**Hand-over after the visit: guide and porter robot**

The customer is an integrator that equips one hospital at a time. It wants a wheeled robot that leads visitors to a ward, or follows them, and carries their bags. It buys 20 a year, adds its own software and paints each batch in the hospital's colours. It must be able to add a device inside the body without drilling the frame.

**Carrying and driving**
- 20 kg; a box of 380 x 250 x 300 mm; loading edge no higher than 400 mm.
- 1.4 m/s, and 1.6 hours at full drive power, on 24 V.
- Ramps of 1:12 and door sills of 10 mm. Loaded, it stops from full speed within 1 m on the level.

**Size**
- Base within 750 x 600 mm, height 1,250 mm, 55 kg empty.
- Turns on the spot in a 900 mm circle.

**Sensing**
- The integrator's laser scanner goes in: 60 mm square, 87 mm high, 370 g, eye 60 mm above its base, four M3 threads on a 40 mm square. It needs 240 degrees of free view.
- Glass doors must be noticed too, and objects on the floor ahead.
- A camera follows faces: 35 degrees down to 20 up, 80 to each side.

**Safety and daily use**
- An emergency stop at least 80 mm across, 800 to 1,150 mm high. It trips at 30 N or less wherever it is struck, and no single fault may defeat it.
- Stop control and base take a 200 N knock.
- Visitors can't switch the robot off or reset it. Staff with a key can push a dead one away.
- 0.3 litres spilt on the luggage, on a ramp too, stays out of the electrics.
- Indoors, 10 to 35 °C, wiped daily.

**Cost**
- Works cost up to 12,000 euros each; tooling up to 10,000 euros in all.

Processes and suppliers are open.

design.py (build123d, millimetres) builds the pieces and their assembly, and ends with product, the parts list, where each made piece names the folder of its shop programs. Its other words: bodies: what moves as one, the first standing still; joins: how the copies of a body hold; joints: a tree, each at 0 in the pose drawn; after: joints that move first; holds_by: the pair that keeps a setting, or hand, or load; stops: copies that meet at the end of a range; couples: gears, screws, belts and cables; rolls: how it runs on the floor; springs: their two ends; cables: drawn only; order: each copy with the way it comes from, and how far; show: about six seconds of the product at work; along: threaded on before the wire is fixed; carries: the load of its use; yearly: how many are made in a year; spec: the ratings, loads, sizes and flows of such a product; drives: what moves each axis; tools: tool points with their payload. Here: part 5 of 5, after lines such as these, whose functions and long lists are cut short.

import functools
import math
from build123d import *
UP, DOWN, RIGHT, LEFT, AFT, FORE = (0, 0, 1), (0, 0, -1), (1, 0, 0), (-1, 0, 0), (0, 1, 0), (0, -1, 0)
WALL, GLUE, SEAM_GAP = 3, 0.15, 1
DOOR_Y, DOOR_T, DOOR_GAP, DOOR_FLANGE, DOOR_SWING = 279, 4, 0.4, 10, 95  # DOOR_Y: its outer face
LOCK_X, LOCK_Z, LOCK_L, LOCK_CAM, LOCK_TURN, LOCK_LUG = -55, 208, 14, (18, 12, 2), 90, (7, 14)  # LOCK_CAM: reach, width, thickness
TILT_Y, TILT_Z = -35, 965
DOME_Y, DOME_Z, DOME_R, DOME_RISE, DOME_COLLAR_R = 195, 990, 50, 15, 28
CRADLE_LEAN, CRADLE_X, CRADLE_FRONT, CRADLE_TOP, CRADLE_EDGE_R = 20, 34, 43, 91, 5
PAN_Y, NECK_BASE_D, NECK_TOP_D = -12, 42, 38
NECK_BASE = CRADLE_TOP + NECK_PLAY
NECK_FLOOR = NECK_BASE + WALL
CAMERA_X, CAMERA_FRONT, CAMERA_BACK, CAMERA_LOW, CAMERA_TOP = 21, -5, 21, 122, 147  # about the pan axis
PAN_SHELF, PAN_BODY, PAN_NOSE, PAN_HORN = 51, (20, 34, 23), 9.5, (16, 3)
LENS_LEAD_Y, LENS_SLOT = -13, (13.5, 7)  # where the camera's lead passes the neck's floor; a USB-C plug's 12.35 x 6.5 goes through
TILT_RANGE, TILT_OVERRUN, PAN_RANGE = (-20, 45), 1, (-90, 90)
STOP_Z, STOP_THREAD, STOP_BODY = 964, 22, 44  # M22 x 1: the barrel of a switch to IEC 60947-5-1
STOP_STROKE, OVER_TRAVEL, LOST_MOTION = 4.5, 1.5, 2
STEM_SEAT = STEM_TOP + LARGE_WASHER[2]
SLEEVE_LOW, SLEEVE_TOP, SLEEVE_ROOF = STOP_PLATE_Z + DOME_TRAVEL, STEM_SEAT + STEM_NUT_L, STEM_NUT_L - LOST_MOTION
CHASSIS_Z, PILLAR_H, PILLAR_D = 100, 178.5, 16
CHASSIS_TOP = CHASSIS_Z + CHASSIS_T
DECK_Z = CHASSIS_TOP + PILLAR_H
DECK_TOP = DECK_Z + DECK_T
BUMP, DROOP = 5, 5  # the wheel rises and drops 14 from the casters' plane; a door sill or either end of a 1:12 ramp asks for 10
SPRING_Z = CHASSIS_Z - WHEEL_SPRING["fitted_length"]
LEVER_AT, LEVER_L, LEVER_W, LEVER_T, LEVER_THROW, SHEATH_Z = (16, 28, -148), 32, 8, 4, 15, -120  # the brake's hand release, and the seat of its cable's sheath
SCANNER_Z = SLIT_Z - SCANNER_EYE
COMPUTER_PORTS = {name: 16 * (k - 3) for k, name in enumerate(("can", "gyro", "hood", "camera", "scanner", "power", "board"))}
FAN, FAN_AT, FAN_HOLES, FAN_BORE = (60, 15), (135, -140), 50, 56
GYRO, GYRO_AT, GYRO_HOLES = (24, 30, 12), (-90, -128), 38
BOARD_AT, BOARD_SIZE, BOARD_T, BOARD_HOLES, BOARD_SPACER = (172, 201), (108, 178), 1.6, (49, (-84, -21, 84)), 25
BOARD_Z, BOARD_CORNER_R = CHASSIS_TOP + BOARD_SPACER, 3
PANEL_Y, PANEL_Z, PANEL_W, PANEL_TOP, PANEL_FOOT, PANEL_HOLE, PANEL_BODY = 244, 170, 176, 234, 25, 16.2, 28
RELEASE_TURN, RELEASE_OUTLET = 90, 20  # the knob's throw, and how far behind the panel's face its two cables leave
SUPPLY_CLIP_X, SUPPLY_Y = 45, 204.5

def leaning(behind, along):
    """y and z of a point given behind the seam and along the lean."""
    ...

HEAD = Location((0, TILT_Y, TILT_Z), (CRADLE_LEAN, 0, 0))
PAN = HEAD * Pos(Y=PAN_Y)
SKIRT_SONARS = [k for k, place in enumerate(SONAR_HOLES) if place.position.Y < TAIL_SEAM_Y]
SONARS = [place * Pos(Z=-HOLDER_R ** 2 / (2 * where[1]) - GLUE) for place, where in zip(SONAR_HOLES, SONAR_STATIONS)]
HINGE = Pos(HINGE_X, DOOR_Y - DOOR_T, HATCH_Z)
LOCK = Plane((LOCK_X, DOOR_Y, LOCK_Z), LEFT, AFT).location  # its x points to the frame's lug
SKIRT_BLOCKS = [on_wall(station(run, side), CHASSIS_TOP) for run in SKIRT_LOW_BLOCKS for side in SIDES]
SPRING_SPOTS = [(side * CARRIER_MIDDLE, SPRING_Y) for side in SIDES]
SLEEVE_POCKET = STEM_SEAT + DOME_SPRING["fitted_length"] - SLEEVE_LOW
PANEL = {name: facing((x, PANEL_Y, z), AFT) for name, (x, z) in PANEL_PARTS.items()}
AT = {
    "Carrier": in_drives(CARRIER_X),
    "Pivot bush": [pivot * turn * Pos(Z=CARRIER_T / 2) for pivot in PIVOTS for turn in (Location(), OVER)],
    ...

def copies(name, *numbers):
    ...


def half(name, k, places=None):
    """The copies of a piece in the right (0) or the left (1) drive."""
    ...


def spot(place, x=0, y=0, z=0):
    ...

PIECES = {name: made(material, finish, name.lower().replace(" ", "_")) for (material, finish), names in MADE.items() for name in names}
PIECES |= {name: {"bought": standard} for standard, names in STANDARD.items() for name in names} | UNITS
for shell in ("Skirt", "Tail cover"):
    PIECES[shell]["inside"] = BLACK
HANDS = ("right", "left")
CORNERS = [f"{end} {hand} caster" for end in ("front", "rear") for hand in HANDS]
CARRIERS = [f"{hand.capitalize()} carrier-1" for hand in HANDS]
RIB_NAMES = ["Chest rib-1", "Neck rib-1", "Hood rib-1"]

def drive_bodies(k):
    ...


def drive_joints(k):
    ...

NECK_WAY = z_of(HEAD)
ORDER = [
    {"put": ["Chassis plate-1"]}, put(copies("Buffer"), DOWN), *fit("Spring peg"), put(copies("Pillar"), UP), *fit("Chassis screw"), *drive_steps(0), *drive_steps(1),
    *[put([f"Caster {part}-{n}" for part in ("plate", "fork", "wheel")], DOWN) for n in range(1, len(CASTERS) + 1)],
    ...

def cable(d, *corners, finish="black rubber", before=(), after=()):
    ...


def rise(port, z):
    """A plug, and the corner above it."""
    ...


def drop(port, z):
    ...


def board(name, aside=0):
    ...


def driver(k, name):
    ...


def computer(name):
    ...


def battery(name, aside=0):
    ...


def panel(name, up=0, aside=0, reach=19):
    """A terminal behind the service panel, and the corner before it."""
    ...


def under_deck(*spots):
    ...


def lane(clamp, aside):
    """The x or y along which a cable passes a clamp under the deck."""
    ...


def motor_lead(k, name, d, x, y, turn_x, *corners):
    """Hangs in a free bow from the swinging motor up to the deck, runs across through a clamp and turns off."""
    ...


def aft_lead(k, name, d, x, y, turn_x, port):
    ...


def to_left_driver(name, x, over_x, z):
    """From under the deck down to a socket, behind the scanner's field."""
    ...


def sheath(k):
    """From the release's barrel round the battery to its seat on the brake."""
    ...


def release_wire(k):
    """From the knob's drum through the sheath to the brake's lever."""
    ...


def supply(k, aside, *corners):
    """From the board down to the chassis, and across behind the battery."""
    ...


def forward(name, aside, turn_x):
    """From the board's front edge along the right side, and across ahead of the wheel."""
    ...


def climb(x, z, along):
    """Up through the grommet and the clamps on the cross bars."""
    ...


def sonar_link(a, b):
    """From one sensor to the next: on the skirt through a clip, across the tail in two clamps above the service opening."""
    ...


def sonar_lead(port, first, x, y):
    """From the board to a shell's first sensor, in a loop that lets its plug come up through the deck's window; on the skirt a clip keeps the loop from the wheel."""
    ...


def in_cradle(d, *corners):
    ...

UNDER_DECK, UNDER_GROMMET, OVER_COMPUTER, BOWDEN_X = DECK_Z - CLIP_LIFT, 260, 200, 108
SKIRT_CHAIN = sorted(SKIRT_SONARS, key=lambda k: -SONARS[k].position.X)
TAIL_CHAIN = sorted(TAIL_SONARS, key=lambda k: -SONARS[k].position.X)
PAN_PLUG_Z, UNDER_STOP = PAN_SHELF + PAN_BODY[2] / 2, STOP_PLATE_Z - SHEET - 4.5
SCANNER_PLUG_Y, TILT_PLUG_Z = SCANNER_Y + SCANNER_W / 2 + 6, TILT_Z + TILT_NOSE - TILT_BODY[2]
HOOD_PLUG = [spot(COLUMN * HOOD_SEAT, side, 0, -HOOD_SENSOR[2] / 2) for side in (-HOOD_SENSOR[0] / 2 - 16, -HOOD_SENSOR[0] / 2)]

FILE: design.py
USB_PLUG, RED = (board("usb")[0], board("usb")[1] + 3, BOARD_Z + BOARD_T + 4), "red rubber"
USB_LOOP_Y = USB_PLUG[1] - 26
CABLES = [
    # battery, fuse, main switch, power board
    cable(4, *rise(battery("plus"), UNDER_DECK), *drop(panel("fuse", 4)[1], UNDER_DECK), panel("fuse", 4)[0], finish=RED),
    cable(4, *panel("fuse", -4), *panel("switch", -4)[::-1], finish=RED),
    cable(4, *panel("switch", 4), *drop(board("battery", -3.6), PANEL_Z + 4), finish=RED),
    cable(4, *rise(battery("minus"), UNDER_DECK), *drop(board("battery", 3.6), UNDER_DECK)),
    # the pack's charge port, charge fuse, charge socket
    cable(2.5, *rise(battery("charge", 2.5), UNDER_DECK), *drop(panel("charge fuse", 4)[1], UNDER_DECK), panel("charge fuse", 4)[0], finish=RED),
    cable(2.5, *panel("charge fuse", -4), *panel("charge", -4)[::-1], finish=RED),
    cable(2.5, *rise(battery("charge", -2.5), UNDER_DECK), *drop(panel("charge", 4)[1], UNDER_DECK), panel("charge", 4)[0]),
    # to the board's panel plug: the charge socket's third contact, reset button, the brake release's switch
    cable(2, *panel("charge", 0, -4, 9), (*panel("charge", 0, -4, 9)[1][:2], 156), (board("panel")[0], panel("charge", reach=9)[1][1], 156), *drop(board("panel"), 156)),
    cable(2.5, *panel("reset", reach=12), (board("panel", -3)[0], *panel("reset", reach=12)[1][1:]), *drop(board("panel", -3), PANEL_Z)),
    cable(2.5, *panel("release", reach=9), (50, *panel("release", reach=9)[1][1:]), (80, panel("release", reach=9)[1][1], 190), *drop(board("panel", 3), 190)),
    # the brakes' hand release
    sheath(0), release_wire(0), sheath(1), release_wire(1),
    # drivers' supply, motor phases, encoders, brakes
    supply(0, -3, (-110, 186, 185), *drop(driver(0, "power"), 185)),
    supply(1, 3, (-125, SUPPLY_Y + 6, 150), *under_deck((-135, SUPPLY_Y), (lane("drivers", -1), 165)), *to_left_driver("power", lane("drivers", -1), -150, 175)),
    aft_lead(0, "encoder", 4, -75, lane("right motor", 5), lane("drivers", 9.5), driver(0, "encoder")),
    aft_lead(0, "phases", 5, -50, lane("right motor", -6), lane("drivers", 4.8), driver(0, "phases")),
    motor_lead(1, "encoder", 4, -50, lane("left motor", 7), -149, *to_left_driver("encoder", -149, -128, 215)),
    motor_lead(1, "phases", 5, -80, lane("left motor", -1), -140, *to_left_driver("phases", -140, -135, 195)),
    aft_lead(0, "brake", 3, 60, lane("brakes", 4), lane("inner", -8), board("brake right")),
    aft_lead(1, "brake", 3, 50, lane("brakes", -4), lane("inner", -3), board("brake left")),
    # computer: supply, link to the board, CAN to both drivers, gyro, scanner
    cable(4, *rise(board("computer"), UNDER_DECK), *under_deck((lane("inner", 4), lane("computer", 4)), (COMPUTER_PORTS["power"], lane("computer", 4))), *drop(computer("power"), UNDER_DECK)),
    cable(3, USB_PLUG, *rise((USB_PLUG[0], USB_LOOP_Y, USB_PLUG[2]), UNDER_DECK),
          *under_deck((lane("inner", 9), USB_LOOP_Y), (lane("inner", 9), lane("computer", -4)), (COMPUTER_PORTS["board"], lane("computer", -4))), *drop(computer("board"), UNDER_DECK)),
    cable(3, *rise(computer("can"), 185), (-75, -121, 165), (-118, -121, 165), *drop(driver(1, "can"), 165)),
    cable(3, *rise(driver(1, "can out"), 200), *under_deck((lane("drivers", -8), -60), (lane("drivers", -8), 120)), *drop(driver(0, "can"), UNDER_DECK)),
    cable(3, *rise(computer("gyro"), DECK_Z - 7), (COMPUTER_PORTS["gyro"], GYRO_AT[1], DECK_Z - 7), (GYRO_AT[0] + GYRO[0] / 2, GYRO_AT[1], DECK_Z - 7)),
    cable(3, *rise(computer("scanner"), SCANNER_Z + 11), (16, -190, SCANNER_Z + 11), (-3, -215, SCANNER_Z + 11), (-3, SCANNER_PLUG_Y, SCANNER_Z + 11)),
    cable(3, *forward("scanner", -8, 30), (10, -150, 220), (8, -200, SCANNER_Z + 17), (3, -225, SCANNER_Z + 17), (3, SCANNER_PLUG_Y, SCANNER_Z + 17)),
    # fan, sonars
    *[cable(1.5, *rise(board("fan", aside), UNDER_DECK), *under_deck((220 + aside, 112), (220 + aside, 88), (lane("outer", 8 + aside), 48), (lane("outer", 8 + aside), -74)),
            (150 + aside, -99, 250), *[(150 + aside, y, CHASSIS_TOP + FAN[1] / 2) for y in (-99, FAN_AT[1] + FAN[0] / 2)], finish=finish)
      for aside, finish in ((-1.25, RED), (1.25, "black rubber"))],
    sonar_lead("skirt sonars", SKIRT_CHAIN[0], 235, 200), sonar_lead("tail sonars", TAIL_CHAIN[0], 192, 234),
    *[sonar_link(a, b) for chain in (SKIRT_CHAIN, TAIL_CHAIN) for a, b in zip(chain, chain[1:])],
    # up the column: stop switch, hood sensor, servo bus, camera
    cable(4, *forward("stop", 2, 48), (7.5, -180, UNDER_GROMMET), *climb(7.5, UNDER_GROMMET, 644), (14, DOME_Y - 45, UNDER_STOP), *drop((0, DOME_Y, STOP_Z - STOP_BODY), UNDER_STOP)),
    cable(3, *rise(computer("hood"), OVER_COMPUTER), (-7.5, -180, OVER_COMPUTER), *climb(-7.5, OVER_COMPUTER, 552), (-30, *leaning(-34, 552)), *HOOD_PLUG),
    cable(3, *forward("servos", -3, 42), (2.5, -178, UNDER_GROMMET), *climb(2.5, UNDER_GROMMET, 624), (20, *leaning(-50, 624)), *drop((62, TILT_Y - 8, TILT_PLUG_Z), 892)),
    cable(3, *rise((52, TILT_Y + 4, TILT_PLUG_Z), 890), (28, TILT_Y + 4, 890), (4, TILT_Y + 26, 890), (4, TILT_Y + 26, 904),
          after=in_cradle(3, (4, 28, 40), (4, 28, PAN_PLUG_Z), (4, PAN_Y - PAN_NOSE + PAN_BODY[1], PAN_PLUG_Z))),
    cable(2.5, *rise(computer("camera"), OVER_COMPUTER), (-2.5, -180, OVER_COMPUTER), *climb(-2.5, OVER_COMPUTER, 615),
          after=[*in_cradle(2.5, (-8, 6, 8), (-8, 0, 24), (-3, -18, 30)),
                 *[["camera", spot(PAN, 0, y, z), NECK_WAY] for y, z in ((LENS_LEAD_Y - 8, 66), (LENS_LEAD_Y, CRADLE_TOP - 6), (LENS_LEAD_Y, NECK_FLOOR + 1), (0, CAMERA_LOW))]]),
]

product = {
    "name": "Guide and porter robot",
    "yearly": 20,
    "pieces": PIECES,
    "bodies": {
        "frame": [], **drive_bodies(0), **drive_bodies(1),
        **{f"{corner} {part}": [f"Caster {part}-{k + 1}"] for k, corner in enumerate(CORNERS) for part in ("fork", "wheel")},
        "cradle": ["Cradle-1", "Tilt horn-1", "Stub axle-1", "Tilt bearing inner-1", "Axle washer-1", "Pan servo-1", "Cradle lid-1",
                   *[copy for name in ("Horn screw", "Axle insert", "Axle screw", "Pan servo screw", "Lid insert", "Lid screw") for copy in copies(name)]],
        "camera": ["Camera neck-1", "Neck collar-1", "Pan horn-1", "Camera-1", *copies("Neck screw"), *copies("Camera screw")],
        "stop stem": ["Stop stem-1", "Stem washer-1", "Stem nut-1", "Dome spring-1"],
        "dome": ["Stop dome-1", "Dome screw-1", "Dome sleeve-1"],
        "door": ["Service door-1", *copies("Hinge pin"), "Lock housing-1", "Lock nut-1"],
        "lock cam": ["Lock cylinder-1", "Lock cam-1", "Cam washer-1", "Cam screw-1"],
        "release knob": ["Release knob-1"]},
    "joins": [
        *[[bush, CARRIERS[k], "press"] for k in (0, 1) for bush in half("Pivot bush", k)],
        *[[buffer, "Chassis plate-1", "glue"] for buffer in copies("Buffer")],
        *[[f"Sonar holder-{k + 1}", "Skirt-1" if k in SKIRT_SONARS else "Tail cover-1", "glue"] for k in range(len(SONARS))],
        *[[sonar, f"Sonar holder-{k + 1}", "press"] for k, sonar in enumerate(copies("Sonar"))],
        *[[piece, "Skirt-1" if k < len(SKIRT_BLOCKS) else "Tail cover-1", "glue"] for k, piece in enumerate(copies("Skirt block"))],
        *[[piece, "Skirt-1", "glue"] for piece in copies("Waist block") + copies("Nose block") + copies("Bus clip")],
        *[[piece, "Tail cover-1", "glue"] for piece in (*copies("Tail clamp"), "Door frame-1")],
        *[[pin, "Service door-1", "glue"] for pin in copies("Hinge pin")],
        *[[clamp, f"{name} plate-1", "glue"] for name in ("Deck", "Chassis") for clamp in copies(f"{name} clamp")],
        *[[clamp, bar, "glue"] for clamp, bar in zip(copies("Column clamp"), copies("Cross bar"))],
        *[[insert, piece, "press"] for insert, piece in zip(copies("Skirt insert"), copies("Waist block"))],
        *[[piece, "Deck tray-1", "glue"] for piece in (*copies("Rim block"), *copies("Tray foot"), "Tray seal-1")],
        *[[piece, "Front shell-1", "glue"] for piece in (*RIB_NAMES, "Hood pane-1")],
        *[[insert, RIB_NAMES[k // 2], "press"] for k, insert in enumerate(copies("Rib insert"))],
        *[[copy, piece, "press"] for name, piece in (("Lid insert", "Cradle-1"), ("Axle insert", "Cradle-1"), ("Cover insert", "Top cover-1"),
                                                     ("Hood nut", "Hood bracket-1"), ("Stop plate nut", "Stop plate-1"), ("Guide pin", "Dome guide-1")) for copy in copies(name)],
        ["Right back shell-1", "Left back shell-1", "glue"], ["Right back shell-1", "Nape shell-1", "glue"], ["Left back shell-1", "Nape shell-1", "glue"],
        ["Battery pad-1", "Battery strap-1", "glue"], ["Tilt bearing outer-1", "Bearing yoke-1", "press"]],
    "joints": [
        *drive_joints(0), *drive_joints(1),
        *[{"name": f"{corner} swivel", "type": "hinge", "on": "frame", "moves": f"{corner} fork", "at": spot(place), "axis": UP} for corner, place in zip(CORNERS, AT["Caster"])],
        *[{"name": f"{corner} wheel", "type": "hinge", "on": f"{corner} fork", "moves": f"{corner} wheel", "at": spot(place), "axis": RIGHT} for corner, place in zip(CORNERS, AT["Caster wheel"])],
        {"name": "tilt", "type": "hinge", "on": "frame", "moves": "cradle", "at": spot(HEAD), "axis": LEFT, "range": TILT_RANGE},
        {"name": "pan", "type": "hinge", "on": "cradle", "moves": "camera", "at": spot(PAN, z=NECK_BASE), "axis": NECK_WAY, "range": PAN_RANGE},
        {"name": "brake release", "type": "hinge", "on": "frame", "moves": "release knob", "at": spot(PANEL["release"]), "axis": AFT, "range": [0, RELEASE_TURN], "holds_by": ["Release housing-1", "Release knob-1"]},
        {"name": "door", "type": "hinge", "on": "frame", "moves": "door", "at": spot(HINGE), "axis": DOWN, "range": [0, DOOR_SWING], "after": {"lock": LOCK_TURN}},
        {"name": "lock", "type": "hinge", "on": "door", "moves": "lock cam", "at": spot(LOCK), "axis": FORE, "range": [0, LOCK_TURN], "holds_by": ["Lock housing-1", "Lock cylinder-1"]},
        {"name": "stop", "type": "slide", "on": "frame", "moves": "stop stem", "at": [0, DOME_Y, STOP_Z], "axis": DOWN, "range": [0, STOP_STROKE], "holds_by": ["Stop switch-1", "Stop stem-1"]},
        {"name": "over-travel", "type": "slide", "on": "stop stem", "moves": "dome", "at": [0, DOME_Y, STEM_SEAT], "axis": DOWN, "range": [0, OVER_TRAVEL], "after": {"stop": STOP_STROKE}}],
    "stops": [
        *[{"joint": f"{hand} suspension", "at": at, "between": [CARRIERS[k], buffer]} for k, hand in enumerate(HANDS) for at, buffer in zip((-BUMP, DROOP), half("Buffer", k))],
        *[{"joint": "brake release", "at": at, "between": ["Release knob-1", "Release housing-1"]} for at in (0, RELEASE_TURN)],
        *[{"joint": "door", "at": at, "between": ["Service door-1", "Door frame-1"]} for at in (0, DOOR_SWING)],
        *[{"joint": "lock", "at": at, "between": ["Lock cylinder-1", "Lock housing-1"]} for at in (0, LOCK_TURN)],
        *[{"joint": "stop", "at": at, "between": ["Stop stem-1", "Stop switch-1"]} for at in (0, STOP_STROKE)],
        {"joint": "over-travel", "at": 0, "between": ["Dome sleeve-1", "Stem nut-1"]}, {"joint": "over-travel", "at": OVER_TRAVEL, "between": ["Dome sleeve-1", "Stop plate-1"]}],
    "springs": [
        *[{"copy": f"Wheel spring-{k + 1}", "from": [f"{hand} carrier", [*SPRING_SPOTS[k], SPRING_Z]], "to": ["frame", [*SPRING_SPOTS[k], CHASSIS_Z]]} for k, hand in enumerate(HANDS)],
        {"copy": "Dome spring-1", "from": ["stop stem", [0, DOME_Y, STEM_SEAT]], "to": ["dome", [0, DOME_Y, SLEEVE_LOW + SLEEVE_POCKET]]}],
    "couples": [
        *[{"follows": f"{hand} motor", "drive": f"{hand} wheel", "between": [f"Motor pulley-{k + 1}", f"Wheel pulley-{k + 1}"], "belt": f"Belt-{k + 1}"} for k, hand in enumerate(HANDS)],
        *[{"follows": f"{hand} brake lever", "drive": "brake release", "ratio": LEVER_THROW / RELEASE_TURN, "cable": True} for hand in HANDS]],
    "rolls": {"along": FORE, "wheels": [*[[f"{hand} wheel", f"Drive wheel-{k + 1}"] for k, hand in enumerate(HANDS)],
                                        *[[f"{corner} wheel", f"Caster wheel-{k + 1}"] for k, corner in enumerate(CORNERS)]]},
    "drives": [  # at a wheel: 0.32 N m x 10 x 2, less losses, is 5.5 N m; the driver limits it to 4 N m, and 8 at its peak of 8 A
        *[{"joint": f"{hand} wheel", "by": [f"Gearmotor-{k + 1}", f"Gearmotor shaft-{k + 1}"], "rated": 4, "peak": 8, "speed": 1070, "brake": True} for k, hand in enumerate(HANDS)],
        {"joint": "tilt", "by": ["Tilt servo-1", "Tilt horn-1"], "rated": 1, "peak": 2, "speed": 60},
        {"joint": "pan", "by": ["Pan servo-1", "Pan horn-1"], "rated": 0.3, "peak": 0.6, "speed": 120}],
    "tools": [{"on": "Deck tray-1", "at": [0, 60, DECK_TOP + WALL], "payload_kg": 20}],
    "carries": [{"on": ["Deck tray-1"], "newtons": 200}],
    # Rails
    #   24 V, 20 A: battery, fuse, main switch, power board. Charging, 5 A: socket, its own 8 A fuse, the pack's charge port.
    #   24 V drive, 2 x 8 A peak: through the board's relays K1 and K2 in series, then a 10 A fuse to each motor driver.
    #     Braking current, to 6 A, returns to the battery through a diode across each of the two contacts, so the rail stays within 2 V of the pack after a stop.
    #   24 V brakes, 2 x 0.3 A: through a 2 A fuse and the latch relays K3 and K4 in series; it also precharges the drive rail through 15 ohm.
    #   12 V servos, 1.2 A: from a converter of their own on the drive rail, which bears 60 V.
    #   12 V, 5 A: the board's converter, with a fuse each for computer 2.1 A, scanner 0.7 A, fan 0.13 A and fourteen sonars 0.25 A.
    #   5 V: the regulator of the board's controller module, for it and the two bus chips; the computer's USB for camera, hood sensor and gyro.
    # Each wheel motor: phase lead and encoder lead to its driver, which the computer commands over CAN; brake lead to the board's brake output.
    # Tilt and pan servo, with their encoders: one bus lead from the board, on from servo to servo.
    # Sonars: two RS-485 leads from the board, each with a loop; one goes round the skirt and one round the tail cover.
    # Scanner: supply from the board, data to the computer. Camera, hood sensor and gyro: USB leads to the computer. Fan: the board's fan plug.
    # Stop dome: one NC contact lies in the coil circuit of K1 and K3, the other in that of K2 and K4; either cuts all four drives and closes both brakes.
    # Reset button: latches K3 and K4, if the controller has seen it open and has found both power contacts open; K1 and K2 close once the drive rail is charged.
    # Brake release: its knob pulls both brake levers and opens the latches' supply. Charge socket: the charger's plug grounds its third contact, which drops the latches and the power relays.
    "cables": CABLES,
    "order": ORDER,
    "show": [
        {"move": {"tilt": TILT_RANGE[1] - 10, "pan": 60}, "seconds": 1}, {"move": {"pan": -60}, "seconds": 1}, {"move": {"tilt": TILT_RANGE[0], "pan": 0}, "seconds": 1},
        {"move": {"roll": 700, "tilt": 10}, "seconds": 2.5}, {"move": {"stop": STOP_STROKE}, "seconds": 0.3},
        {"move": {"over-travel": OVER_TRAVEL}, "seconds": 0.1}, {"move": {"over-travel": 0}, "seconds": 0.1}, {"move": {"stop": 0, "tilt": 0}, "seconds": 0.5}],
    "spec": {"grams": 45000, "volts": 24, "watts": 120, "run_hours": 1.6},
}
